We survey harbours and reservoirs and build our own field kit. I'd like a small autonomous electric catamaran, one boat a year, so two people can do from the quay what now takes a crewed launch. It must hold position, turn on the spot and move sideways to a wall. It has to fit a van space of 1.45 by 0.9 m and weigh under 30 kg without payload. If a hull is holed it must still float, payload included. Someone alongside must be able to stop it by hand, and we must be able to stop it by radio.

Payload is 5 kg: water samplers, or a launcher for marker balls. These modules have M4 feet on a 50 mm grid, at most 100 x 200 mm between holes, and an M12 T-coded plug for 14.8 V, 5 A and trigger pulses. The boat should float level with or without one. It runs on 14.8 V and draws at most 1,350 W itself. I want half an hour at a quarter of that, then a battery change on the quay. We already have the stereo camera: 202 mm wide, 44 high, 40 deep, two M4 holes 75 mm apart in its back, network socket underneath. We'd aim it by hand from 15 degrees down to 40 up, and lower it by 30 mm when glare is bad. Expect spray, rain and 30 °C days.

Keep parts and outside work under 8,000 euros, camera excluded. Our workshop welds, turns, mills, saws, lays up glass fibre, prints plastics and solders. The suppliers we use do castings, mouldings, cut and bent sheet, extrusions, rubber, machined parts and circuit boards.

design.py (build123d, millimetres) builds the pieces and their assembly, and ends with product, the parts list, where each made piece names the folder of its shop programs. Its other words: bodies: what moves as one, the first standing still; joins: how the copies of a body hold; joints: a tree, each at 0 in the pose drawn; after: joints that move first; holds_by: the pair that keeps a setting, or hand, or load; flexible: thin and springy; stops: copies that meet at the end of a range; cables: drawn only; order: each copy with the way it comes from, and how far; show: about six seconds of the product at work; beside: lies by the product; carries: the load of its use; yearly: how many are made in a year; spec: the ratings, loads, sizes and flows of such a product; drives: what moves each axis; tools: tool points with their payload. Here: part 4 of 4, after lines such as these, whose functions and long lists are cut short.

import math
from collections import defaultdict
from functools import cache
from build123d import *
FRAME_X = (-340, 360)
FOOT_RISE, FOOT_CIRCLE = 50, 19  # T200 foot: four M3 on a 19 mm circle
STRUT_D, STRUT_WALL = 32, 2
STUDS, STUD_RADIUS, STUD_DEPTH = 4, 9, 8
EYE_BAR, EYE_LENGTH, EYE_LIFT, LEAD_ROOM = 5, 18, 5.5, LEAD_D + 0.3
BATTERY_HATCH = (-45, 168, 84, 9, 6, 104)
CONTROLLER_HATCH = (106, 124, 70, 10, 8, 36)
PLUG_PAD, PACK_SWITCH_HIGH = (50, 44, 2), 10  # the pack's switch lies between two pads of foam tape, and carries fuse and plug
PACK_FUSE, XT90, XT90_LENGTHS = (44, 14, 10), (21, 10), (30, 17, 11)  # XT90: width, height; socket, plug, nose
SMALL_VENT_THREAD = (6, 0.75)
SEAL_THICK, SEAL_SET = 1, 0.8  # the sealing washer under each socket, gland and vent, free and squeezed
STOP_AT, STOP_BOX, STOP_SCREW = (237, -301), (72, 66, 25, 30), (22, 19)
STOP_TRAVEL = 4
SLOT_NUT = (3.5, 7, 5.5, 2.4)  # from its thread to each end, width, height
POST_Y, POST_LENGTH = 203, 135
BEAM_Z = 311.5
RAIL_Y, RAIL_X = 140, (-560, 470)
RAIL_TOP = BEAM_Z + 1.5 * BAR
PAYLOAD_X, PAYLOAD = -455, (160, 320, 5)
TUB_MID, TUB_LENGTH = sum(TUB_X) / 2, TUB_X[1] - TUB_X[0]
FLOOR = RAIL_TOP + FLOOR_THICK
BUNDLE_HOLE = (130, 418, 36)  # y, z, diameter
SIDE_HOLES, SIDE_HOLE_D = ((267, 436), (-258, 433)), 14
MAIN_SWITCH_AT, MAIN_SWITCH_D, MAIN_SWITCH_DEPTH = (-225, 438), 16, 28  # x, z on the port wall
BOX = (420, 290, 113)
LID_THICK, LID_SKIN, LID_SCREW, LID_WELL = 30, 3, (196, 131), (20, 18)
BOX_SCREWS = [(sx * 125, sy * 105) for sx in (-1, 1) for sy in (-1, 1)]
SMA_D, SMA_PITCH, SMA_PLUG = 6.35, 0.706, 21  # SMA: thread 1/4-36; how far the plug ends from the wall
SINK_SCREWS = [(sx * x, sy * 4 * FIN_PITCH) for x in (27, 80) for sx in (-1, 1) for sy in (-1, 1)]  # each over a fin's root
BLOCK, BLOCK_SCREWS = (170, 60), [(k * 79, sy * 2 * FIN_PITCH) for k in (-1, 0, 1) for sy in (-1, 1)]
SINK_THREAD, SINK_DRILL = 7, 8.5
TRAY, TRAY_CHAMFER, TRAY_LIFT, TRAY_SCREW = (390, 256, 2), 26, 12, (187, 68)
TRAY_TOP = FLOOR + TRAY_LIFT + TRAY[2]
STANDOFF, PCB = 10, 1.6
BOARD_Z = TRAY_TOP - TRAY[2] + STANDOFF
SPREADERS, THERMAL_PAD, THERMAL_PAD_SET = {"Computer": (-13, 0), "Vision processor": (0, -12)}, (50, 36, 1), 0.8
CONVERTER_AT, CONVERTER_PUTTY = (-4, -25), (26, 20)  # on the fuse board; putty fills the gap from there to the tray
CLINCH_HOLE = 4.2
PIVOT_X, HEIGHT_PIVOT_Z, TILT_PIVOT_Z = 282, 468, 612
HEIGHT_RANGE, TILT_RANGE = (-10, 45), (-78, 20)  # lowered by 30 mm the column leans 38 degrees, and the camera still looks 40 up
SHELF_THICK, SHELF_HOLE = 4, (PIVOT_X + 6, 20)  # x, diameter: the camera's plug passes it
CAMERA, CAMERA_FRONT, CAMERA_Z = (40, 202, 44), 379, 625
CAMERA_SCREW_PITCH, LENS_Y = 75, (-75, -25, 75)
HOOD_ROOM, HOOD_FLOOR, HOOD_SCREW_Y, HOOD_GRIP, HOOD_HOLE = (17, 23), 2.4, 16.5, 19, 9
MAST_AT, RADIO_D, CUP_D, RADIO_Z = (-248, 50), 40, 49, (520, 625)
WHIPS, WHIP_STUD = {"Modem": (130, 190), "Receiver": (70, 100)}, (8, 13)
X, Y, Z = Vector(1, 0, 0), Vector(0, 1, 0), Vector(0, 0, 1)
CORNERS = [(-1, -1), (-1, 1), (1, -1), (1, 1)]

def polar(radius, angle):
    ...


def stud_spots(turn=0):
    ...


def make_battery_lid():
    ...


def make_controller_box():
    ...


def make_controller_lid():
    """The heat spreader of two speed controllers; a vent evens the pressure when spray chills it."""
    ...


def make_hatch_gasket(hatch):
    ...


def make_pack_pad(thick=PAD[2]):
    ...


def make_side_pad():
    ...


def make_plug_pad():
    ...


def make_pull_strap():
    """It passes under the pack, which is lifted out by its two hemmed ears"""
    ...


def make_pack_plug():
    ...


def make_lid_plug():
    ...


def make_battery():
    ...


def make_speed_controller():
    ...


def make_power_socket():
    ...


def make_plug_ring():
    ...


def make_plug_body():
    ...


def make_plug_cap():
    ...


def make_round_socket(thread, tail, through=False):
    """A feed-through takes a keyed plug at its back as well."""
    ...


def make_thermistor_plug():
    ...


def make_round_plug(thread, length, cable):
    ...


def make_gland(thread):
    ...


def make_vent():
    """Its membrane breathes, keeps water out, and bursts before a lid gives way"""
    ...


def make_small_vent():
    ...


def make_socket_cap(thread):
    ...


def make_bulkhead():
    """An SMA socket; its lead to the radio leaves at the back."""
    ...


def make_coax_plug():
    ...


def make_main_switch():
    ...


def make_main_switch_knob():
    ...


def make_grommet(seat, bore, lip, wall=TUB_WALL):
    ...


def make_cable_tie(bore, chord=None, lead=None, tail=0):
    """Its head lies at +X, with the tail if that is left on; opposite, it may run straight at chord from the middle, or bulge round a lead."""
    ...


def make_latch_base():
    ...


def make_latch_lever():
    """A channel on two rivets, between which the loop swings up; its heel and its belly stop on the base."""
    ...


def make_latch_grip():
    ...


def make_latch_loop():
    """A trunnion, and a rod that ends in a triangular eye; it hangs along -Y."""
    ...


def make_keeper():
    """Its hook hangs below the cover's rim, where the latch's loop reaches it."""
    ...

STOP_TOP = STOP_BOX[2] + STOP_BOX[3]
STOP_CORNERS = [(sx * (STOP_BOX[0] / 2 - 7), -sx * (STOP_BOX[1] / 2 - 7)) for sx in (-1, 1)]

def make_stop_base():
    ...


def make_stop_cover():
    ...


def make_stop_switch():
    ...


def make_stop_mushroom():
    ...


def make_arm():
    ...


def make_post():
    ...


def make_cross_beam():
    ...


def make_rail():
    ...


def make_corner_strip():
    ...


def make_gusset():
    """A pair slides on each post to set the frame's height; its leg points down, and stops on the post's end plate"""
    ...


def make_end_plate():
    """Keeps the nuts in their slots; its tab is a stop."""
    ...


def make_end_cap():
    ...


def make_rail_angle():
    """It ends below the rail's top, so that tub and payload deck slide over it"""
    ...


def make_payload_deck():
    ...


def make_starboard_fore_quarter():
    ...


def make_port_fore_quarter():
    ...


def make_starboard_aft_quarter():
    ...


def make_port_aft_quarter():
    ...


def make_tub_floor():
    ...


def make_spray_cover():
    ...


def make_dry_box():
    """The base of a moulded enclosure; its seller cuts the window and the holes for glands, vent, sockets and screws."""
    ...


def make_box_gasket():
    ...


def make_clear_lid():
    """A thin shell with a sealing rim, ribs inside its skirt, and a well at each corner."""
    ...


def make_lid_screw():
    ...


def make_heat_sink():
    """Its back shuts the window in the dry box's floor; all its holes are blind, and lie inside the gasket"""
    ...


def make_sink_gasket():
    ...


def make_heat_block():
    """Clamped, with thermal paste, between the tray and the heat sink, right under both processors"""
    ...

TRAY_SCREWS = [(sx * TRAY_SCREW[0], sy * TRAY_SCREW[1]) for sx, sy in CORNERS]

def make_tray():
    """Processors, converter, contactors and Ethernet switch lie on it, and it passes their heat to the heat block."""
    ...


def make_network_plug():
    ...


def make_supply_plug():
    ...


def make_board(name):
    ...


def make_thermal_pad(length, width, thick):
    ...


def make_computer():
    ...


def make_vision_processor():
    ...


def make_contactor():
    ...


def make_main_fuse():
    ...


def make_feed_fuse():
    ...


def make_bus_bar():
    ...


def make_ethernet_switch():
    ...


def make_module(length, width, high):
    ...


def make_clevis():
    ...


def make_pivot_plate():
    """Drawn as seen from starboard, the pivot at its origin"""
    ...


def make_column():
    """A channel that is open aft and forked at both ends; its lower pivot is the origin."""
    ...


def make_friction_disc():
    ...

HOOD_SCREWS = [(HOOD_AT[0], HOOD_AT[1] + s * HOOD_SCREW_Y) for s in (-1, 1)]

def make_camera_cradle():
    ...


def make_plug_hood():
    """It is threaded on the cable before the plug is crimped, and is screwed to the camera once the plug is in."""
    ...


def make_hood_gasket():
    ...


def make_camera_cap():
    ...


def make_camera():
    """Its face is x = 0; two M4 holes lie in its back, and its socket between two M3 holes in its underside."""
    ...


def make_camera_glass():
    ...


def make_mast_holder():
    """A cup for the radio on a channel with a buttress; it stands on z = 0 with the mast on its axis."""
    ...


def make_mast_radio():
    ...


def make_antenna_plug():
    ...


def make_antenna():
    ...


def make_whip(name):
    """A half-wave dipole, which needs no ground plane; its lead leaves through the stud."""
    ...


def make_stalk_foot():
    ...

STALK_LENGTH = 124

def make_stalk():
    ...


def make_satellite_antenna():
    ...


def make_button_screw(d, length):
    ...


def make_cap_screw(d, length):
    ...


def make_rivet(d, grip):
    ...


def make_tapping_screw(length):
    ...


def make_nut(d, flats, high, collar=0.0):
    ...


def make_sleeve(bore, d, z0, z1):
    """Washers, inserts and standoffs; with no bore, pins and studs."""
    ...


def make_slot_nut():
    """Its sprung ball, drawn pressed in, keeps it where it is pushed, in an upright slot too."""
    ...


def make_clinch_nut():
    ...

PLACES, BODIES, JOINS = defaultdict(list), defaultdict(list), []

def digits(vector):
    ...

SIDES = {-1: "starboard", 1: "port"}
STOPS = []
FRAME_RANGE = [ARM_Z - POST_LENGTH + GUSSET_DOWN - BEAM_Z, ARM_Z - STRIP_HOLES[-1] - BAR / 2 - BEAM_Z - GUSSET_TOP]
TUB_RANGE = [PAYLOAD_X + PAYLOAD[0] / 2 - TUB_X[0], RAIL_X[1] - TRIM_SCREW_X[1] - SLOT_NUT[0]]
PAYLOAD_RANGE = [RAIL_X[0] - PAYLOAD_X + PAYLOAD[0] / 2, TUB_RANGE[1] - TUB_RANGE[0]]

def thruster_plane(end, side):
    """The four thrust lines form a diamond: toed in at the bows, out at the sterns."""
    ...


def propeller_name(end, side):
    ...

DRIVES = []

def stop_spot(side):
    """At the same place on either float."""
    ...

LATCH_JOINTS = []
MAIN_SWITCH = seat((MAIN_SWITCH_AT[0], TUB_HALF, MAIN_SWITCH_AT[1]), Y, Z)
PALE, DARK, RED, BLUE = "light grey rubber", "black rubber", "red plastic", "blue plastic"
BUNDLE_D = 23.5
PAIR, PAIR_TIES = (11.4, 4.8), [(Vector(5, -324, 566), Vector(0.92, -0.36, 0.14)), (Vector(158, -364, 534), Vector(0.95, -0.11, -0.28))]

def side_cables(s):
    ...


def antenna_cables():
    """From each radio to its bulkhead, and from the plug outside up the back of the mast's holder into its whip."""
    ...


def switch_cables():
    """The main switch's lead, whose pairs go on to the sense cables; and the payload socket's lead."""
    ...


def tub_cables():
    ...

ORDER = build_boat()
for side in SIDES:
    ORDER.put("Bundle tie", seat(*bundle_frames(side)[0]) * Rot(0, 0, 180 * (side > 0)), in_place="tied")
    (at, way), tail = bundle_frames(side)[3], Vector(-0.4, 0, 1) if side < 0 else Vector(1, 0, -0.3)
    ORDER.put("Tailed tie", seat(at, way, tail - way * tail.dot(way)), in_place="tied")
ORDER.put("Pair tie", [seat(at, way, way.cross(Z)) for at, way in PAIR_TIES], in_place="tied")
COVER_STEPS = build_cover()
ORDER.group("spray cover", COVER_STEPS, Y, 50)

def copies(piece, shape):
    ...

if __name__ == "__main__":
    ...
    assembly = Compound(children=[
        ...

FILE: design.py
        *copies("Battery lid", make_battery_lid()),  # Battery lid
        *copies("Battery gasket", make_hatch_gasket(BATTERY_HATCH)),  # Battery gasket
        *copies("Controller box", make_controller_box()),  # Controller box
        *copies("Controller lid", make_controller_lid()),  # Controller lid
        *copies("Controller gasket", make_hatch_gasket(CONTROLLER_HATCH)),  # Controller gasket
        *copies("Pack pad", make_pack_pad()),  # Pack pad
        *copies("Side pad", make_side_pad()),  # Side pad
        *copies("Plug pad", make_plug_pad()),  # Plug pad
        *copies("Pull strap", make_pull_strap()),  # Pull strap
        *copies("Battery", make_battery()),  # Battery
        *copies("Pack fuse", make_module(*PACK_FUSE)),  # Pack fuse
        *copies("Pack switch", make_module(*PLUG_PAD[:2], PACK_SWITCH_HIGH)),  # Pack switch
        *copies("Pack plug", make_pack_plug()),  # Pack plug
        *copies("Lid plug", make_lid_plug()),  # Lid plug
        *copies("Thermistor plug", make_thermistor_plug()),  # Thermistor plug
        *copies("Speed controller", make_speed_controller()),  # Speed controller
        *copies("Power socket", make_power_socket()),  # Power socket
        *copies("Power socket seal", make_sleeve(21, 27, 0, SEAL_THICK)),  # Power socket seal
        *copies("Signal socket seal", make_sleeve(12, 17, 0, SEAL_THICK)),  # Signal socket seal
        *copies("Sense socket seal", make_sleeve(8, 13, 0, SEAL_THICK)),  # Sense socket seal
        *copies("Power socket nut", make_nut(21, 25, 5)),  # Power socket nut
        *copies("Plug body", make_plug_body()),  # Plug body
        *copies("Plug ring", make_plug_ring()),  # Plug ring
        *copies("Plug cap", make_plug_cap()),  # Plug cap
        *copies("Signal socket", make_round_socket(12, 10)),  # Signal socket
        *copies("Signal plug", make_round_plug(12, 58, 7)),  # Signal plug
        *copies("Sense socket", make_round_socket(8, 11, True)),  # Sense socket
        *copies("Sense socket nut", make_nut(8, 11, 3)),  # Sense socket nut
        *copies("Sense plug", make_round_plug(8, 44, 4.5)),  # Sense plug
        *copies("Gland M12", make_gland(12)),  # Gland M12
        *copies("Gland nut M12", make_nut(12, 17, 5)),  # Gland nut M12
        *copies("Gland M16", make_gland(16)),  # Gland M16
        *copies("Gland nut M16", make_nut(16, 22, 5)),  # Gland nut M16
        *copies("Gland M20", make_gland(20)),  # Gland M20
        *copies("Gland nut M20", make_nut(20, 26, 5)),  # Gland nut M20
        *copies("Gland seal M12", make_sleeve(12, 16, 0, SEAL_THICK)),  # Gland seal M12
        *copies("Gland seal M16", make_sleeve(16, 20, 0, SEAL_THICK)),  # Gland seal M16
        *copies("Gland seal M20", make_sleeve(20, 25, 0, SEAL_THICK)),  # Gland seal M20
        *copies("Vent", make_vent()),  # Vent
        *copies("Small vent", make_small_vent()),  # Small vent
        *copies("Small seal", make_sleeve(6.4, 10, 0, SEAL_THICK)),  # Small seal
        *copies("Main switch", make_main_switch()),  # Main switch
        *copies("Main switch knob", make_main_switch_knob()),  # Main switch knob
        *copies("Main switch nut", make_nut(MAIN_SWITCH_D, 19, 4)),  # Main switch nut
        *copies("Payload socket", make_round_socket(12, 10)),  # Payload socket
        *copies("Payload cap", make_socket_cap(12)),  # Payload cap
        *copies("Antenna bulkhead", make_bulkhead()),  # Antenna bulkhead
        *copies("Bulkhead nut", make_nut(SMA_D, 10, 2.5)),  # Bulkhead nut
        *copies("Coax plug", make_coax_plug()),  # Coax plug
        *copies("Stop base", make_stop_base()),  # Stop base
        *copies("Stop cover", make_stop_cover()),  # Stop cover
        *copies("Stop switch", make_stop_switch()),  # Stop switch
        *copies("Stop mushroom", make_stop_mushroom()),  # Stop mushroom
        *copies("Stop switch nut", make_nut(22, 27, 5)),  # Stop switch nut
        *copies("Arm", make_arm()),  # Arm
        *copies("Post", make_post()),  # Post
        *copies("Cross beam", make_cross_beam()),  # Cross beam
        *copies("Rail", make_rail()),  # Rail
        *copies("Corner strip", make_corner_strip()),  # Corner strip
        *copies("Gusset", make_gusset()),  # Gusset
        *copies("End plate", make_end_plate()),  # End plate
        *copies("End cap", make_end_cap()),  # End cap
        *copies("Rail angle", make_rail_angle()),  # Rail angle
        *copies("Payload deck", make_payload_deck()),  # Payload deck
        *copies("Starboard fore quarter", make_starboard_fore_quarter()),  # Starboard fore quarter
        *copies("Port fore quarter", make_port_fore_quarter()),  # Port fore quarter
        *copies("Starboard aft quarter", make_starboard_aft_quarter()),  # Starboard aft quarter
        *copies("Port aft quarter", make_port_aft_quarter()),  # Port aft quarter
        *copies("Tub floor", make_tub_floor()),  # Tub floor
        *copies("Spray cover", make_spray_cover()),  # Spray cover
        *copies("Latch base", make_latch_base()),  # Latch base
        *copies("Latch lever", make_latch_lever()),  # Latch lever
        *copies("Latch grip", make_latch_grip()),  # Latch grip
        *copies("Latch loop", make_latch_loop()),  # Latch loop
        *copies("Keeper", make_keeper()),  # Keeper
        *copies("Large grommet", make_grommet(BUNDLE_HOLE[2], 26, 4)),  # Large grommet
        *copies("Split grommet", make_grommet(SHELF_HOLE[1], 6, 3.5, SHELF_THICK)),  # Split grommet
        *copies("Small grommet", make_grommet(SIDE_HOLE_D, 6, 3.5)),  # Small grommet
        *copies("Hood grommet", make_grommet(HOOD_HOLE, 5, 2.5, HOOD_FLOOR)),  # Hood grommet
        *copies("Bundle tie", make_cable_tie(BUNDLE_D)),  # Bundle tie
        *copies("Tailed tie", make_cable_tie(BUNDLE_D, tail=50)),  # Tailed tie
        *copies("Lead tie", make_cable_tie(EYE_BAR, lead=LEAD_ROOM)),  # Lead tie
        *copies("Strut tie", make_cable_tie(STRUT_D, lead=LEAD_ROOM)),  # Strut tie
        *copies("Pair tie", make_cable_tie(PAIR[0], lead=PAIR[1])),  # Pair tie
        *copies("Mast tie", make_cable_tie(CUP_D, RADIO_D / 2)),  # Mast tie
        *copies("Dry box", make_dry_box()),  # Dry box
        *copies("Box gasket", make_box_gasket()),  # Box gasket
        *copies("Clear lid", make_clear_lid()),  # Clear lid
        *copies("Lid screw", make_lid_screw()),  # Lid screw
        *copies("Heat sink", make_heat_sink()),  # Heat sink
        *copies("Sink gasket", make_sink_gasket()),  # Sink gasket
        *copies("Heat block", make_heat_block()),  # Heat block
        *copies("Tray", make_tray()),  # Tray
        *copies("Power board", make_board("Power board")),  # Power board
        *copies("Fuse board", make_board("Fuse board")),  # Fuse board
        *copies("Control board", make_board("Control board")),  # Control board
        *copies("Computer", make_computer()),  # Computer
        *copies("Vision processor", make_vision_processor()),  # Vision processor
        *copies("Thermal pad", make_thermal_pad(*THERMAL_PAD)),  # Thermal pad
        *copies("Converter putty", make_thermal_pad(*CONVERTER_PUTTY, BOARD_Z - TRAY_TOP)),  # Converter putty
        *copies("Contactor", make_contactor()),  # Contactor
        *copies("Main fuse", make_main_fuse()),  # Main fuse
        *copies("Feed fuse", make_feed_fuse()),  # Feed fuse
        *copies("Payload fuse", make_feed_fuse()),  # Payload fuse
        *copies("Bus bar", make_bus_bar()),  # Bus bar
        *copies("Ethernet switch", make_ethernet_switch()),  # Ethernet switch
        *copies("Network plug", make_network_plug()),  # Network plug
        *copies("Supply plug", make_supply_plug()),  # Supply plug
        *copies("Autopilot", make_module(44, 84, 14)),  # Autopilot
        *copies("Telemetry modem", make_module(28, 53, 11)),  # Telemetry modem
        *copies("Remote receiver", make_module(36, 20, 9)),  # Remote receiver
        *copies("Clevis", make_clevis()),  # Clevis
        *copies("Pivot plate", make_pivot_plate()),  # Pivot plate
        *copies("Column", make_column()),  # Column
        *copies("Friction disc", make_friction_disc()),  # Friction disc
        *copies("Camera cradle", make_camera_cradle()),  # Camera cradle
        *copies("Camera cap", make_camera_cap()),  # Camera cap
        *copies("Plug hood", make_plug_hood()),  # Plug hood
        *copies("Hood gasket", make_hood_gasket()),  # Hood gasket
        *copies("Camera", make_camera()),  # Camera
        *copies("Camera glass", make_camera_glass()),  # Camera glass
        *copies("Mast holder", make_mast_holder()),  # Mast holder
        *copies("Mast radio", make_mast_radio()),  # Mast radio
        *copies("Antenna plug", make_antenna_plug()),  # Antenna plug
        *copies("Antenna", make_antenna()),  # Antenna
        *copies("Modem antenna", make_whip("Modem")),  # Modem antenna
        *copies("Receiver antenna", make_whip("Receiver")),  # Receiver antenna
        *copies("Antenna nut", make_nut(WHIP_STUD[0], 11, 3)),  # Antenna nut
        *copies("Stalk foot", make_stalk_foot()),  # Stalk foot
        *copies("Stalk", make_stalk()),  # Stalk
        *copies("Satellite antenna", make_satellite_antenna()),  # Satellite antenna
        *copies("Screw M2.5x6", make_button_screw(2.5, 6)),  # Screw M2.5x6
        *copies("Screw M3x6", make_button_screw(3, 6)),  # Screw M3x6
        *copies("Screw M3x8", make_button_screw(3, 8)),  # Screw M3x8
        *copies("Screw M3x10", make_button_screw(3, 10)),  # Screw M3x10
        *copies("Screw M3x12", make_button_screw(3, 12)),  # Screw M3x12
        *copies("Screw M3x20", make_button_screw(3, 20)),  # Screw M3x20
        *copies("Screw M3x25", make_button_screw(3, 25)),  # Screw M3x25
        *copies("Screw M4x10", make_button_screw(4, 10)),  # Screw M4x10
        *copies("Screw M4x12", make_button_screw(4, 12)),  # Screw M4x12
        *copies("Cap screw M3x8", make_cap_screw(3, 8)),  # Cap screw M3x8
        *copies("Cap screw M3x10", make_cap_screw(3, 10)),  # Cap screw M3x10
        *copies("Cap screw M3x12", make_cap_screw(3, 12)),  # Cap screw M3x12
        *copies("Cap screw M3x16", make_cap_screw(3, 16)),  # Cap screw M3x16
        *copies("Cap screw M4x40", make_cap_screw(4, 40)),  # Cap screw M4x40
        *copies("Cap screw M5x65", make_cap_screw(5, 65)),  # Cap screw M5x65
        *copies("Tapping screw 2.9x9.5", make_tapping_screw(9.5)),  # Tapping screw 2.9x9.5
        *copies("Tapping screw 2.9x13", make_tapping_screw(13)),  # Tapping screw 2.9x13
        *copies("Rivet 3x4.2", make_rivet(3, 4.2)),  # Rivet 3x4.2
        *copies("Slot nut M3", make_slot_nut()),  # Slot nut M3
        *copies("Locknut M3", make_nut(3, 5.5, 2.4, 1.6)),  # Locknut M3
        *copies("Locknut M4", make_nut(4, 7, 3.2, 1.8)),  # Locknut M4
        *copies("Locknut M5", make_nut(5, 8, 4.7, 1.5)),  # Locknut M5
        *copies("Washer M3", make_sleeve(3.2, 7, 0, 0.5)),  # Washer M3
        *copies("Washer M4", make_sleeve(4.3, 9, 0, 0.8)),  # Washer M4
        *copies("Washer M5", make_sleeve(5.3, 10, 0, 1)),  # Washer M5
        *copies("Insert M3", make_sleeve(3, 4, -5, 0)),  # Insert M3
        *copies("Insert M4", make_sleeve(4, 5, -6, 0)),  # Insert M4
        *copies("Pin 4x12", make_sleeve(0, 4, 0, 12)),  # Pin 4x12
        *copies("Pin 4x32", make_sleeve(0, 4, 0, 32)),  # Pin 4x32
        *copies("Pin 6x10", make_sleeve(0, 6, 0, 10)),  # Pin 6x10
        *copies("Pin 6x50", make_sleeve(0, 6, 0, 50)),  # Pin 6x50
        *copies("Stud M3x22", make_sleeve(0, 3, -22, 0)),  # Stud M3x22
        *copies("Clinch stud M5x25", make_sleeve(0, 5, 0, 25)),  # Clinch stud M5x25
        *copies("Clinch nut M3", make_clinch_nut()),  # Clinch nut M3
        *copies("Standoff M3x10", make_sleeve(3, CLINCH_HOLE, 0, STANDOFF)),  # Standoff M3x10
        *copies("Standoff M2.5x10", make_sleeve(2.5, CLINCH_HOLE, 0, STANDOFF)),  # Standoff M2.5x10
    ])


def made(folder, material, finish):
    return {"folder": folder, "material": material, "finish": finish}


def bought(name, material, finish, grams, *threads):
    return {"bought": name, "material": material, "finish": finish, "grams": grams, **({"threads": list(threads)} if threads else {})}


def standard(name):
    return {"bought": name, "material": "stainless steel 304", "finish": "stainless steel"}


def thread(male, d, pitch, start, end):
    return {"male": male, "d": d, "pitch": pitch, "from": digits(start), "to": digits(end)}


def along(male, d, pitch, z0, z1):
    return thread(male, d, pitch, (0, 0, z0), (0, 0, z1))


TURQUOISE, WHITE, BLACK, YELLOW = "#1fb5c4 paint", "white paint", "black plastic", "#e6d21e plastic"
PALE_PAINT, PALE_PLASTIC, PLUG_BLUE, BLACK_ALUMINIUM, SPONGE = "#d9dfe0 paint", "#d9dfe0 plastic", "#1f55b8 plastic", "black anodised", "black foam"
POUR_FOAM = "low-expansion two-part polyurethane resin that expands to a rigid closed-cell foam of 30 kg/m3"
THRUSTER = "T200 thruster: flooded brushless motor 7 to 20 V 325 W with 76 mm propeller"
POWER_PLUG = "SP21 cable plug, 4 poles of 30 A, IP68"
STOP_BUTTON = "emergency stop switch 22 mm, 40 mm mushroom, latching, one closed contact 10 A"
ROTARY_SWITCH = "rotary switch 16 mm, on and off, two poles of 3 A, IP67, with potted lead"
LATCH = "adjustable toggle latch with triangular loop and vinyl grip"
ENCLOSURE = "IP67 enclosure 420 x 290 x 143 with clear lid"
STEREO_CAMERA = "stereo camera with three lenses, power over Ethernet 6 W"
MAST_ANTENNA = "rod antenna 2.4 GHz 8 dBi with type N plug"
THRUSTERS = [(end, side) for side in SIDES for end in (1, -1)]
PROPELLERS = {propeller_name(*place): thruster_plane(*place) for place in THRUSTERS}


def thrust(*turns):
    """Turns ahead of the starboard bow, starboard stern, port bow and port stern propeller; end x side is its hand."""
    return {propeller_name(end, side): 360 * n * end * side for (end, side), n in zip(THRUSTERS, turns)}


product = {
    "name": "ASV autonomous catamaran",
    "yearly": 1,
    "pieces": {
        "Stern segment": made("stern_segment", "PETG", TURQUOISE),
        "Starboard aft ridge segment": made("starboard_aft_ridge_segment", "PETG", TURQUOISE),
        "Port aft ridge segment": made("port_aft_ridge_segment", "PETG", TURQUOISE),
        "Battery segment": made("battery_segment", "PETG", TURQUOISE),
        "Controller segment": made("controller_segment", "PETG", TURQUOISE),
        "Starboard fore ridge segment": made("starboard_fore_ridge_segment", "PETG", TURQUOISE),
        "Port fore ridge segment": made("port_fore_ridge_segment", "PETG", TURQUOISE),
        "Bow segment": made("bow_segment", "PETG", TURQUOISE),
        "Stern foam": bought(f"{POUR_FOAM}, for segment 1", "polyurethane", "#e8dca8 plastic", 175),
        "Aft ridge foam": bought(f"{POUR_FOAM}, for segment 2", "polyurethane", "#e8dca8 plastic", 245),
        "Battery bay foam": bought(f"{POUR_FOAM}, for segment 3", "polyurethane", "#e8dca8 plastic", 185),
        "Controller bay foam": bought(f"{POUR_FOAM}, for segment 4", "polyurethane", "#e8dca8 plastic", 305),
        "Fore ridge foam": bought(f"{POUR_FOAM}, for segment 5", "polyurethane", "#e8dca8 plastic", 125),
        "Bow foam": bought(f"{POUR_FOAM}, for segment 6", "polyurethane", "#e8dca8 plastic", 125),
        "Deck plate": made("deck_plate", "PETG", TURQUOISE),
        "Mirrored deck plate": made("mirrored_deck_plate", "PETG", TURQUOISE),
        "Strut": made("strut", "aluminium 6061-T6", BLACK_ALUMINIUM),
        "Strut head": {**made("strut_head", "aluminium 6061-T6", "aluminium"),
                       "threads": [thread(False, 3, 0.5, (u, v, 0), (u, v, STUD_DEPTH + 1)) for u, v in stud_spots()]},
        "Strut foot": made("strut_foot", "aluminium 6061-T6", "aluminium"),
        "Thruster nozzle": bought(THRUSTER, "PC", BLACK, 95, *(thread(False, 3, 0.5, (FOOT_RISE, *polar(FOOT_CIRCLE / 2, 90 * k)), (FOOT_RISE - 6.5, *polar(FOOT_CIRCLE / 2, 90 * k))) for k in range(4))),
        "Thruster base": bought(THRUSTER, "PC", BLACK, 30),
        "Thruster nose": bought(THRUSTER, "PC", BLACK, 14),
        "Thruster stator": bought(THRUSTER, "copper", "copper", 38),
        "Thruster bush": bought(THRUSTER, "acetal (POM)", "white plastic", 1),
        "Thruster rotor": bought(THRUSTER, "stainless steel 316", "stainless steel", 75),
        "Thruster collar": bought(THRUSTER, "stainless steel 316", "stainless steel", 5),
        "Right-hand propeller": bought(THRUSTER, "PC", "#3f8fe0 plastic", 18),
        "Left-hand propeller": bought(THRUSTER, "PC", "#3f8fe0 plastic", 18),
        "Battery box": made("battery_box", "PETG", PALE_PAINT),
        "Battery lid": made("battery_lid", "PETG", PALE_PAINT),
        "Battery gasket": made("battery_gasket", "foam", SPONGE),
        "Controller box": made("controller_box", "ASA", "grey paint"),
        "Controller lid": made("controller_lid", "aluminium 6061-T6", "aluminium"),
        "Controller gasket": made("controller_gasket", "foam", SPONGE),
        "Pack pad": made("pack_pad", "foam", SPONGE),
        "Side pad": made("side_pad", "foam", SPONGE),
        "Plug pad": bought("double-sided foam tape pad 50 x 44 x 2", "foam", SPONGE, 1),
        "Pull strap": bought("hemmed polyester webbing 20 x 1 x 255", "fabric", "black fabric", 4),
        "Battery": bought("lithium polymer battery 4S 14.8 V 8 Ah 25C with protection board and thermistor", "ABS", BLUE, 720),
        "Pack fuse": bought("in-line fuse 70 A 32 V in a sleeve", "PA6", "#c0281e plastic", 12),
        "Pack switch": bought("solid-state battery switch 8 to 30 V 100 A with soft start and input for a remote switch", "ABS", BLACK, 40),
        "Pack plug": bought("XT90 socket, 90 A", "PA6", YELLOW, 8),
        "Lid plug": bought("XT90 plug, 90 A", "PA6", YELLOW, 7),
        "Thermistor plug": bought("keyed plug, 4 poles", "PA6", "white plastic", 1),
        "Speed controller": bought("brushless speed controller 7 to 26 V 60 A, reversible, with current limit, temperature limit and thermal pad", "aluminium 6061-T6", BLUE, 16),
        "Power socket": bought("SP21 panel socket, 4 poles of 30 A, IP68", "PA6", BLACK, 18, along(True, 21, 1, 0, -14), along(True, 22, 1.5, 14, 6)),
        "Power socket seal": {"bought": "sealing washer 21 x 27 x 1", "material": "rubber EPDM", "finish": DARK},
        "Signal socket seal": {"bought": "sealing washer 12 x 17 x 1", "material": "rubber EPDM", "finish": DARK},
        "Sense socket seal": {"bought": "sealing washer 8 x 13 x 1", "material": "rubber EPDM", "finish": DARK},
        "Power socket nut": bought("SP21 panel nut M21x1", "PA6", BLACK, 2, along(False, 21, 1, 0, 5)),
        "Plug body": bought(POWER_PLUG, "PA6", BLACK, 22),
        "Plug ring": bought(POWER_PLUG, "PA6", PLUG_BLUE, 5, along(False, 22, 1.5, 6, 14)),
        "Plug cap": bought(POWER_PLUG, "PA6", PLUG_BLUE, 6),
        "Signal socket": bought("M12 panel socket, 4 poles, IP67", "brass C360", "nickel", 14, along(True, 12, 1.5, 0, -10), along(True, 12, 1, 12, 4)),
        "Signal plug": bought("M12 cable plug, 4 poles, IP67", "PA6", BLACK, 16, along(False, 12, 1, 5, 12)),
        "Sense socket": bought("M8 panel feed-through socket, 4 poles, IP67", "brass C360", "nickel", 7, along(True, 8, 1, 0, -11), along(True, 8, 1, 12, 4)),
        "Sense socket nut": bought("M8x1 panel nut", "brass C360", "nickel", 1, along(False, 8, 1, 0, 3)),
        "Sense plug": bought("M8 cable plug, 4 poles, IP67", "PA6", "grey plastic", 8, along(False, 8, 1, 5, 12)),
        "Gland M12": {"bought": "GLAND M12", "finish": "grey plastic"},
        "Gland nut M12": bought("gland locknut M12x1.5", "PA6", "grey plastic", 2, along(False, 12, 1.5, 0, 5)),
        "Gland M16": {"bought": "GLAND M16", "finish": "grey plastic"},
        "Gland nut M16": bought("gland locknut M16x1.5", "PA6", "grey plastic", 2, along(False, 16, 1.5, 0, 5)),
        "Gland M20": bought("cable gland M20x1.5 IP68", "PA6", "grey plastic", 11, along(True, 20, 1.5, 0, -8)),
        "Gland nut M20": bought("gland locknut M20x1.5", "PA6", "grey plastic", 2, along(False, 20, 1.5, 0, 5)),
        "Gland seal M12": {"bought": "sealing washer 12 x 16 x 1", "material": "rubber EPDM", "finish": DARK},
        "Gland seal M16": {"bought": "sealing washer 16 x 20 x 1", "material": "rubber EPDM", "finish": DARK},
        "Gland seal M20": {"bought": "sealing washer 20 x 25 x 1", "material": "rubber EPDM", "finish": DARK},
        "Vent": bought("membrane vent M12x1.5, IP67, bursts at 0.2 bar", "PA6", "light grey plastic", 3, along(True, 12, 1.5, 0, -12)),
        "Small vent": bought("membrane vent M6x0.75, IP67", "PA6", BLACK, 1, along(True, *SMALL_VENT_THREAD, 0, -7)),
        "Small seal": {"bought": "sealing washer 6.4 x 10 x 1", "material": "rubber EPDM", "finish": DARK},
        "Main switch": bought(ROTARY_SWITCH, "PA6", BLACK, 22, along(True, MAIN_SWITCH_D, 1, 0, -12)),
        "Main switch knob": bought(ROTARY_SWITCH, "PA6", "#c0281e plastic", 5),
        "Main switch nut": bought("M16x1 panel nut", "PA6", BLACK, 1, along(False, MAIN_SWITCH_D, 1, 0, 4)),
        "Payload socket": bought("M12 panel socket, T-coded, 4 poles of 12 A, IP67, with potted lead", "brass C360", "nickel", 14, along(True, 12, 1.5, 0, -10), along(True, 12, 1, 12, 4)),
        "Payload cap": bought("M12 screw cap, IP67", "PA6", BLACK, 2, along(False, 12, 1, 5, 12)),
        "Antenna bulkhead": bought("SMA bulkhead socket, IP67, with coaxial lead", "brass C360", "nickel", 5, along(True, SMA_D, SMA_PITCH, 0, -7), along(True, SMA_D, SMA_PITCH, 9, 3)),
        "Bulkhead nut": bought("SMA panel nut 1/4-36", "brass C360", "nickel", 1, along(False, SMA_D, SMA_PITCH, 0, 2.5)),
        "Coax plug": bought("SMA crimp plug", "brass C360", "nickel", 3, along(False, SMA_D, SMA_PITCH, 4, 9)),
        "Stop base": bought("control station base, one hole, IP65", "PC", "light grey plastic", 42, *(thread(False, 3, 0.5, (u, v, STOP_BOX[2]), (u, v, STOP_BOX[2] - 10)) for u, v in STOP_CORNERS)),
        "Stop cover": bought("control station cover, 22 mm hole", "PC", YELLOW, 42),
        "Stop switch": bought(STOP_BUTTON, "PA6", YELLOW, 35, along(True, 22, 1, 0, -14)),
        "Stop mushroom": bought(STOP_BUTTON, "PA6", "#c0281e plastic", 12),
        "Stop switch nut": bought("ring nut M22x1", "PA6", BLACK, 2, along(False, 22, 1, 0, 5)),
        "Arm": made("arm", "aluminium 6063-T6", BLACK_ALUMINIUM),
        "Post": made("post", "aluminium 6063-T6", BLACK_ALUMINIUM),
        "Cross beam": made("cross_beam", "aluminium 6063-T6", BLACK_ALUMINIUM),
        "Rail": made("rail", "aluminium 6063-T6", BLACK_ALUMINIUM),
        "Corner strip": made("corner_strip", "aluminium 5052-H32", "aluminium"),
        "Gusset": made("gusset", "aluminium 5052-H32", BLACK_ALUMINIUM),
        "End plate": made("end_plate", "aluminium 5052-H32", BLACK_ALUMINIUM),
        "End cap": made("end_cap", "aluminium 5052-H32", BLACK_ALUMINIUM),
        "Rail angle": made("rail_angle", "aluminium 5052-H32", BLACK_ALUMINIUM),
        "Payload deck": made("payload_deck", "PVC", BLACK),
        "Starboard fore quarter": made("starboard_fore_quarter", "PETG", WHITE),
        "Port fore quarter": made("port_fore_quarter", "PETG", WHITE),
        "Starboard aft quarter": made("starboard_aft_quarter", "PETG", WHITE),
        "Port aft quarter": made("port_aft_quarter", "PETG", WHITE),
        "Tub floor": made("tub_floor", "PVC", "white plastic"),
        "Spray cover": made("spray_cover", "PVC", "#e4e6ea plastic"),
        "Latch base": bought(LATCH, "stainless steel 304", "stainless steel", 12),
        "Latch lever": bought(LATCH, "stainless steel 304", "stainless steel", 9),
        "Latch grip": bought(LATCH, "PVC", "#c0281e plastic", 1),
        "Latch loop": bought(LATCH, "stainless steel 304", "stainless steel", 6),
        "Keeper": bought("keeper for a toggle latch", "stainless steel 304", "stainless steel", 5),
        "Large grommet": bought("rubber grommet 26 x 36", "rubber EPDM", DARK, 7),
        "Split grommet": bought("split rubber grommet 6 x 20", "rubber EPDM", DARK, 3),
        "Small grommet": bought("rubber grommet 6 x 14", "rubber EPDM", DARK, 2),
        "Hood grommet": bought("rubber grommet 5 x 9", "rubber EPDM", DARK, 1),
        "Bundle tie": {**bought("cable tie 4.8 x 120", "PA6", BLACK, 1), "flexible": True},
        "Tailed tie": {**bought("cable tie 4.8 x 140", "PA6", BLACK, 1), "flexible": True},
        "Lead tie": {**bought("cable tie 4.8 x 80", "PA6", BLACK, 1), "flexible": True},
        "Strut tie": {**bought("cable tie 4.8 x 160", "PA6", BLACK, 1), "flexible": True},
        "Pair tie": {**bought("cable tie 4.8 x 100", "PA6", BLACK, 1), "flexible": True},
        "Mast tie": {**bought("cable tie 4.8 x 200", "PA6", BLACK, 1), "flexible": True},
        "Dry box": bought(f"base of an {ENCLOSURE}, with brass threads, cut to drawing", "ABS", PALE_PLASTIC, 1050,
                          *(thread(False, 4, 0.7, (sx * LID_SCREW[0], sy * LID_SCREW[1], BOX[2]), (sx * LID_SCREW[0], sy * LID_SCREW[1], BOX[2] - 10)) for sx, sy in CORNERS),
                          *(thread(False, 3, 0.5, (x, y, TRAY_LIFT), (x, y, TRAY_LIFT - 7)) for x, y in TRAY_SCREWS),
                          *(thread(False, 3, 0.5, (x, y, 0), (x, y, 7)) for x, y in BOX_SCREWS)),
        "Box gasket": bought(f"gasket of an {ENCLOSURE}", "foam", SPONGE, 8),
        "Clear lid": bought(f"lid of an {ENCLOSURE}", "PC", "clear", 650),
        "Lid screw": bought("enclosure lid screw M4x20 with slotted knob", "stainless steel 304", PALE_PLASTIC, 6, along(True, 4, 0.7, -8, -20)),
        "Heat sink": {**made("heat_sink", "aluminium 6063-T6", BLACK_ALUMINIUM),
                      "threads": [thread(False, 3, 0.5, (u, v, 0), (u, v, -SINK_THREAD)) for u, v in SINK_SCREWS + BLOCK_SCREWS]},
        "Sink gasket": made("sink_gasket", "foam", SPONGE),
        "Heat block": made("heat_block", "aluminium 6063-T6", "aluminium"),
        "Tray": made("tray", "aluminium 5052-H32", "aluminium"),
        "Power board": made("power_board", "FR4", "dark green plastic"),
        "Fuse board": made("fuse_board", "FR4", "dark green plastic"),
        "Control board": made("control_board", "FR4", "dark green plastic"),
        "Computer": bought("single-board computer 5 V 8 W with heat spreader", "FR4", "dark green plastic", 70),
        "Vision processor": bought("vision processor 9 to 20 V 15 W with heat spreader", "FR4", BLACK, 140),
        "Thermal pad": bought("self-adhesive thermal pad 50 x 36 x 1, 6 W/mK", "silicone", "grey rubber", 5),
        "Converter putty": bought("thermal putty, 6 W/mK", "silicone", "grey rubber", 12),
        "Contactor": bought("DC contactor 80 A with auxiliary contact, coil 12 to 18 V 0.25 A", "PBT-GF30", BLACK, 130),
        "Main fuse": bought("MIDI fuse 60 A 32 V in its holder", "PBT-GF30", "#c0281e plastic", 40),
        "Feed fuse": bought("mini blade fuse 10 A 32 V in a holder with two M5 studs", "PBT-GF30", "#c0281e plastic", 18),
        "Payload fuse": bought("mini blade fuse 7.5 A 32 V in a holder with two M5 studs", "PBT-GF30", "#c0281e plastic", 18),
        "Bus bar": bought("negative bus bar 100 A, four M5 studs", "PBT-GF30", BLACK, 55),
        "Ethernet switch": bought("Ethernet switch, five ports, 12 to 24 V 3 W, power over Ethernet on two", "aluminium 6061-T6", "dark grey paint", 150),
        "Network plug": bought("RJ45 plug with boot", "PC", "light grey plastic", 3),
        "Supply plug": bought("DC plug 5.5 x 2.1, 5 A", "PVC", BLACK, 5),
        "Autopilot": bought("autopilot 5 V 2 W with inertial sensors and Ethernet", "ABS", BLACK, 45),
        "Telemetry modem": bought("telemetry radio modem 868 MHz 5 V 0.5 W with antenna socket", "ABS", BLACK, 24),
        "Remote receiver": bought("remote control receiver 2.4 GHz 5 V 0.3 W with antenna socket", "ABS", BLACK, 8),
        "Clevis": made("clevis", "PETG", WHITE),
        "Pivot plate": made("pivot_plate", "aluminium 6061-T6", "aluminium"),
        "Column": made("column", "PETG", WHITE),
        "Friction disc": made("friction_disc", "rubber EPDM", DARK),
        "Camera cradle": made("camera_cradle", "PETG", TURQUOISE),

        "Camera cap": made("camera_cap", "PETG", TURQUOISE),
        "Plug hood": made("plug_hood", "PETG", TURQUOISE),
        "Hood gasket": made("hood_gasket", "rubber EPDM", DARK),
        "Camera": bought(STEREO_CAMERA, "aluminium 6061-T6", "grey paint", 385,
                         *(thread(False, 4, 0.7, (-CAMERA[0], s * CAMERA_SCREW_PITCH / 2, 0), (7 - CAMERA[0], s * CAMERA_SCREW_PITCH / 2, 0)) for s in (-1, 1)),
                         *(thread(False, 3, 0.5, (x - CAMERA_FRONT, y, -CAMERA[2] / 2), (x - CAMERA_FRONT, y, 8 - CAMERA[2] / 2)) for x, y in HOOD_SCREWS)),
        "Camera glass": bought(STEREO_CAMERA, "glass", BLACK, 30),
        "Mast holder": made("mast_holder", "PETG", WHITE),
        "Mast radio": bought("outdoor Wi-Fi radio, power over Ethernet 6 W, type N socket", "ASA", "white plastic", 160, along(False, 16, 1.5, 0, 12),
                             along(True, 16, 1.06, RADIO_Z[1] - RADIO_Z[0] + 14, RADIO_Z[1] - RADIO_Z[0] + 2)),
        "Antenna plug": bought(MAST_ANTENNA, "brass C360", "nickel", 40, along(False, 16, 1.06, 3, 14)),
        "Antenna": bought(MAST_ANTENNA, "PVC", "white plastic", 80),
        "Modem antenna": bought("panel-mount dipole antenna 868 MHz, IP67, with coaxial lead", "ASA", BLACK, 24, along(True, WHIP_STUD[0], 1, 0, -WHIP_STUD[1])),
        "Receiver antenna": bought("panel-mount dipole antenna 2.4 GHz, IP67, with coaxial lead", "ASA", BLACK, 15, along(True, WHIP_STUD[0], 1, 0, -WHIP_STUD[1])),
        "Antenna nut": bought("M8x1 panel nut", "brass C360", "nickel", 1, along(False, WHIP_STUD[0], 1, 0, 3)),
        "Stalk foot": made("stalk_foot", "PETG", WHITE),
        "Stalk": bought("antenna stalk 124 mm with foot", "aluminium 6061-T6", BLACK_ALUMINIUM, 24, along(True, 5, 0.8, STALK_LENGTH, STALK_LENGTH + 6)),
        "Satellite antenna": bought("satellite antenna with receiver and compass, 5 V 1 W", "ABS", BLACK, 50, along(False, 5, 0.8, 0, 8)),
        "Screw M2.5x6": standard("ISO7380 M2.5x6"),
        "Screw M3x6": standard("ISO7380 M3x6"),
        "Screw M3x8": standard("ISO7380 M3x8"),
        "Screw M3x10": standard("ISO7380 M3x10"),
        "Screw M3x12": standard("ISO7380 M3x12"),
        "Screw M3x20": standard("ISO7380 M3x20"),
        "Screw M3x25": standard("ISO7380 M3x25"),
        "Screw M4x10": standard("ISO7380 M4x10"),
        "Screw M4x12": standard("ISO7380 M4x12"),
        "Cap screw M3x8": standard("ISO4762 M3x8"),
        "Cap screw M3x10": standard("ISO4762 M3x10"),
        "Cap screw M3x12": standard("ISO4762 M3x12"),
        "Cap screw M3x16": standard("ISO4762 M3x16"),
        "Cap screw M4x40": standard("ISO4762 M4x40"),
        "Cap screw M5x65": standard("ISO4762 M5x65"),
        "Tapping screw 2.9x9.5": standard("TAPPING 2.9x9.5"),
        "Tapping screw 2.9x13": standard("TAPPING 2.9x13"),
        "Rivet 3x4.2": standard("RIVET 3x4.2"),
        "Slot nut M3": bought("slot nut M3 with sprung ball, for 15 x 15 profile", "stainless steel 304", "stainless steel", 1, along(False, 3, 0.5, 0, SLOT_NUT[3])),
        "Locknut M3": standard("ISO10511 M3"),
        "Locknut M4": standard("ISO10511 M4"),
        "Locknut M5": standard("ISO7040 M5"),
        "Washer M3": standard("ISO7089 M3"),
        "Washer M4": standard("ISO7089 M4"),
        "Washer M5": standard("ISO7089 M5"),
        "Insert M3": {"bought": "INSERT M3x5"},
        "Insert M4": {"bought": "INSERT M4x6"},
        "Pin 4x12": standard("ISO2338 4x12"),
        "Pin 4x32": standard("ISO2338 4x32"),
        "Pin 6x10": standard("ISO2338 6x10"),
        "Pin 6x50": standard("ISO2338 6x50"),
        "Stud M3x22": standard("ROD M3x22"),
        "Clinch stud M5x25": standard("STUD M5x25"),
        "Clinch nut M3": standard("CLINCH M3"),
        "Standoff M3x10": standard("STANDOFF M3x10"),
        "Standoff M2.5x10": standard("STANDOFF M2.5x10"),
    },
    "bodies": {"hull": BODIES["hull"], **BODIES},
    "joins": JOINS,
    "joints": [
        *({"name": name, "type": "hinge", "on": "hull", "moves": name, "at": digits(plane.origin), "axis": digits(plane.z_dir)} for name, plane in PROPELLERS.items()),
        {"name": "frame height", "type": "slide", "on": "hull", "moves": "carriage", "at": [FRAME_X[1], POST_Y, BEAM_Z], "axis": [0, 0, 1], "range": FRAME_RANGE, "holds_by": ["Gusset-8", "Post-4"]},
        {"name": "tub trim", "type": "slide", "on": "carriage", "moves": "tub", "at": [TUB_MID, RAIL_Y, RAIL_TOP], "axis": [1, 0, 0], "range": TUB_RANGE, "holds_by": ["Tub floor-1", "Rail-1"]},
        {"name": "deck trim", "type": "slide", "on": "carriage", "moves": "payload deck", "at": [PAYLOAD_X, RAIL_Y, RAIL_TOP], "axis": [1, 0, 0], "range": PAYLOAD_RANGE, "holds_by": ["Payload deck-1", "Rail-1"],
         "after": {"tub trim": TUB_RANGE[1]}},
        {"name": "camera height", "type": "hinge", "on": "tub", "moves": "column", "at": [PIVOT_X, 0, HEIGHT_PIVOT_Z], "axis": [0, 1, 0], "range": HEIGHT_RANGE, "holds_by": ["Friction disc-3", "Column-1"]},
        {"name": "camera tilt", "type": "hinge", "on": "column", "moves": "camera", "at": [PIVOT_X, 0, TILT_PIVOT_Z], "axis": [0, 1, 0], "range": TILT_RANGE, "holds_by": ["Friction disc-1", "Camera cradle-1"]},
        *({"name": f"{word} stop", "type": "slide", "on": "hull", "moves": f"{word} stop button", "at": digits(stop_spot(s) + Z * STOP_TOP), "axis": [0, 0, -1], "range": [0, STOP_TRAVEL],
           "holds_by": [f"Stop switch-{k}", f"Stop mushroom-{k}"]} for k, (s, word) in enumerate(SIDES.items(), 1)),
        {"name": "main switch", "type": "hinge", "on": "tub", "moves": "main switch", "at": digits(MAIN_SWITCH.position), "axis": [0, 1, 0], "range": [0, 90],
         "holds_by": ["Main switch-1", "Main switch knob-1"]},
        *LATCH_JOINTS,
    ],
    "stops": [
        *STOPS,
        {"joint": "tub trim", "at": TUB_RANGE[0], "between": ["Starboard aft quarter-1", "Payload deck-1"]},
        {"joint": "deck trim", "at": PAYLOAD_RANGE[0], "between": ["Payload deck-1", "End plate-5"]},
        {"joint": "deck trim", "at": PAYLOAD_RANGE[1], "between": ["Payload deck-1", "Starboard aft quarter-1"]},
        *({"joint": "camera height", "at": at, "between": ["Column-1", "Pin 6x10-1"]} for at in HEIGHT_RANGE),
        *({"joint": "camera tilt", "at": at, "between": ["Column-1", "Pin 6x50-1"]} for at in TILT_RANGE),
    ],
    "drives": DRIVES,
    # The payload is a water or ball module of 5 kg
    "tools": [{"on": "Payload deck-1", "at": [PAYLOAD_X, 0, FLOOR], "payload_kg": 5}],
    "carries": [{"on": ["Payload deck-1"], "newtons": 50}],
    "beside": [name for step in COVER_STEPS for name in step["put"]],
    # Rail       Source                                                                Current          Feeds
    # 14.8 V x2  one 4S pack a float: 70 A fuse, pack switch, plug, 60 A main fuse,     44 A, 60 A peak  that float's two speed controllers, each limited to 30 A
    #            contactor
    # 14.8 V     a 10 A feed fuse beside each main fuse, ideal diodes, 7.5 A fuse       5 A              fuse board: vision processor, Ethernet switch (which powers camera and mast radio); contactor coils
    # 14.8 V     7.5 A payload fuse behind the port contactor                           5 A              payload socket, whose two other poles bring trigger pulses from the autopilot
    # 5 V        step-down converter on the fuse board                                   3 A              computer, autopilot (with modem and satellite antenna), control board (with receiver)
    # Each thick cable is 4 x 4 mm2 and uses all four poles of its plug, two for plus and two for minus: 22 A a core and a 30 A contact, 30 A at the main fuse's rating.
    #   Single leads on the packs and from fuse to contactor are 10 AWG silicone.
    # Main switch: each of its two poles works one pack switch, through a pair of the grey sense cable. Off, or with a sense plug out, nothing beyond that pack is live,
    #   the socket in its lid included; on, the pack switch starts softly. The pairs meet the switch's lead in sealed crimps, which are not drawn
    # Motors: each thruster's black three-core lead runs to its speed controller; pulses come from the control board (J4, J5) through the lilac signal cable.
    #   The lead's cores end in bullet plugs, which pass the gland one by one and are not drawn
    # Pack thermistors: the sense cables' other pair, to the control board (J8). Its serial line (J9) gives the autopilot, and so the computer and the shore,
    #   both packs' voltage and temperature and the state of the stop buttons' loop and of each contactor.
    # Radios: modem and receiver each have a coaxial lead to a bulkhead in the dry box's aft wall, and from there to an upright dipole behind the mast.
    # Stop: both buttons' closed contacts (power board J3) and a relay that holds itself lie in series with both contactor coils (J4, J5), which cut thrusters and payload. The relay drops when
    #   a button is pressed, when the control board's heartbeat ends (remote stop, lost link, hung program) or when the autopilot disarms; only a new start command closes it again.
    # Heat: of 41 W in the dry box, the 26 W of processors and converter go through metal to the heat sink, which under way stands about 13 K over the day's air.
    #   The air inside stands about 15 K over it, and 23 K at full thrust, when leads, fuses and contacts add 12 W.
    #   A controller hatch holds about 8 W at full thrust, and its lid warms 21 K on one pack; the controllers cut back at 75 C.
    "cables": [*side_cables(-1), *side_cables(1), *tub_cables(), *switch_cables(), *antenna_cables()],
    "order": ORDER,
    "show": [
        {"move": {"camera height": 30, "camera tilt": -30, "tub trim": 60, "frame height": 25, "deck trim": 140, "latch 5": 60, "loop 5": 90}, "seconds": 1},
        {"move": {"camera height": 0, "camera tilt": 0, "tub trim": 0, "frame height": 0, "deck trim": 0, "latch 5": 0, "loop 5": 0}, "seconds": 1},
        {"move": thrust(4, 4, 4, 4), "seconds": 2, "steady": True},  # ahead
        {"move": thrust(6, 2, 2, 6), "seconds": 1, "steady": True},  # sideways, to dock
        {"move": thrust(8, 4, 0, 4), "seconds": 1, "steady": True},  # a turn on the spot
        {"move": {"starboard stop": STOP_TRAVEL, "port stop": STOP_TRAVEL}, "seconds": 0.4},
        {"move": {"main switch": 90}, "seconds": 0.4},
    ],
    "spec": {"grams": 22000, "volts": 14.8, "watts": 1350},
}
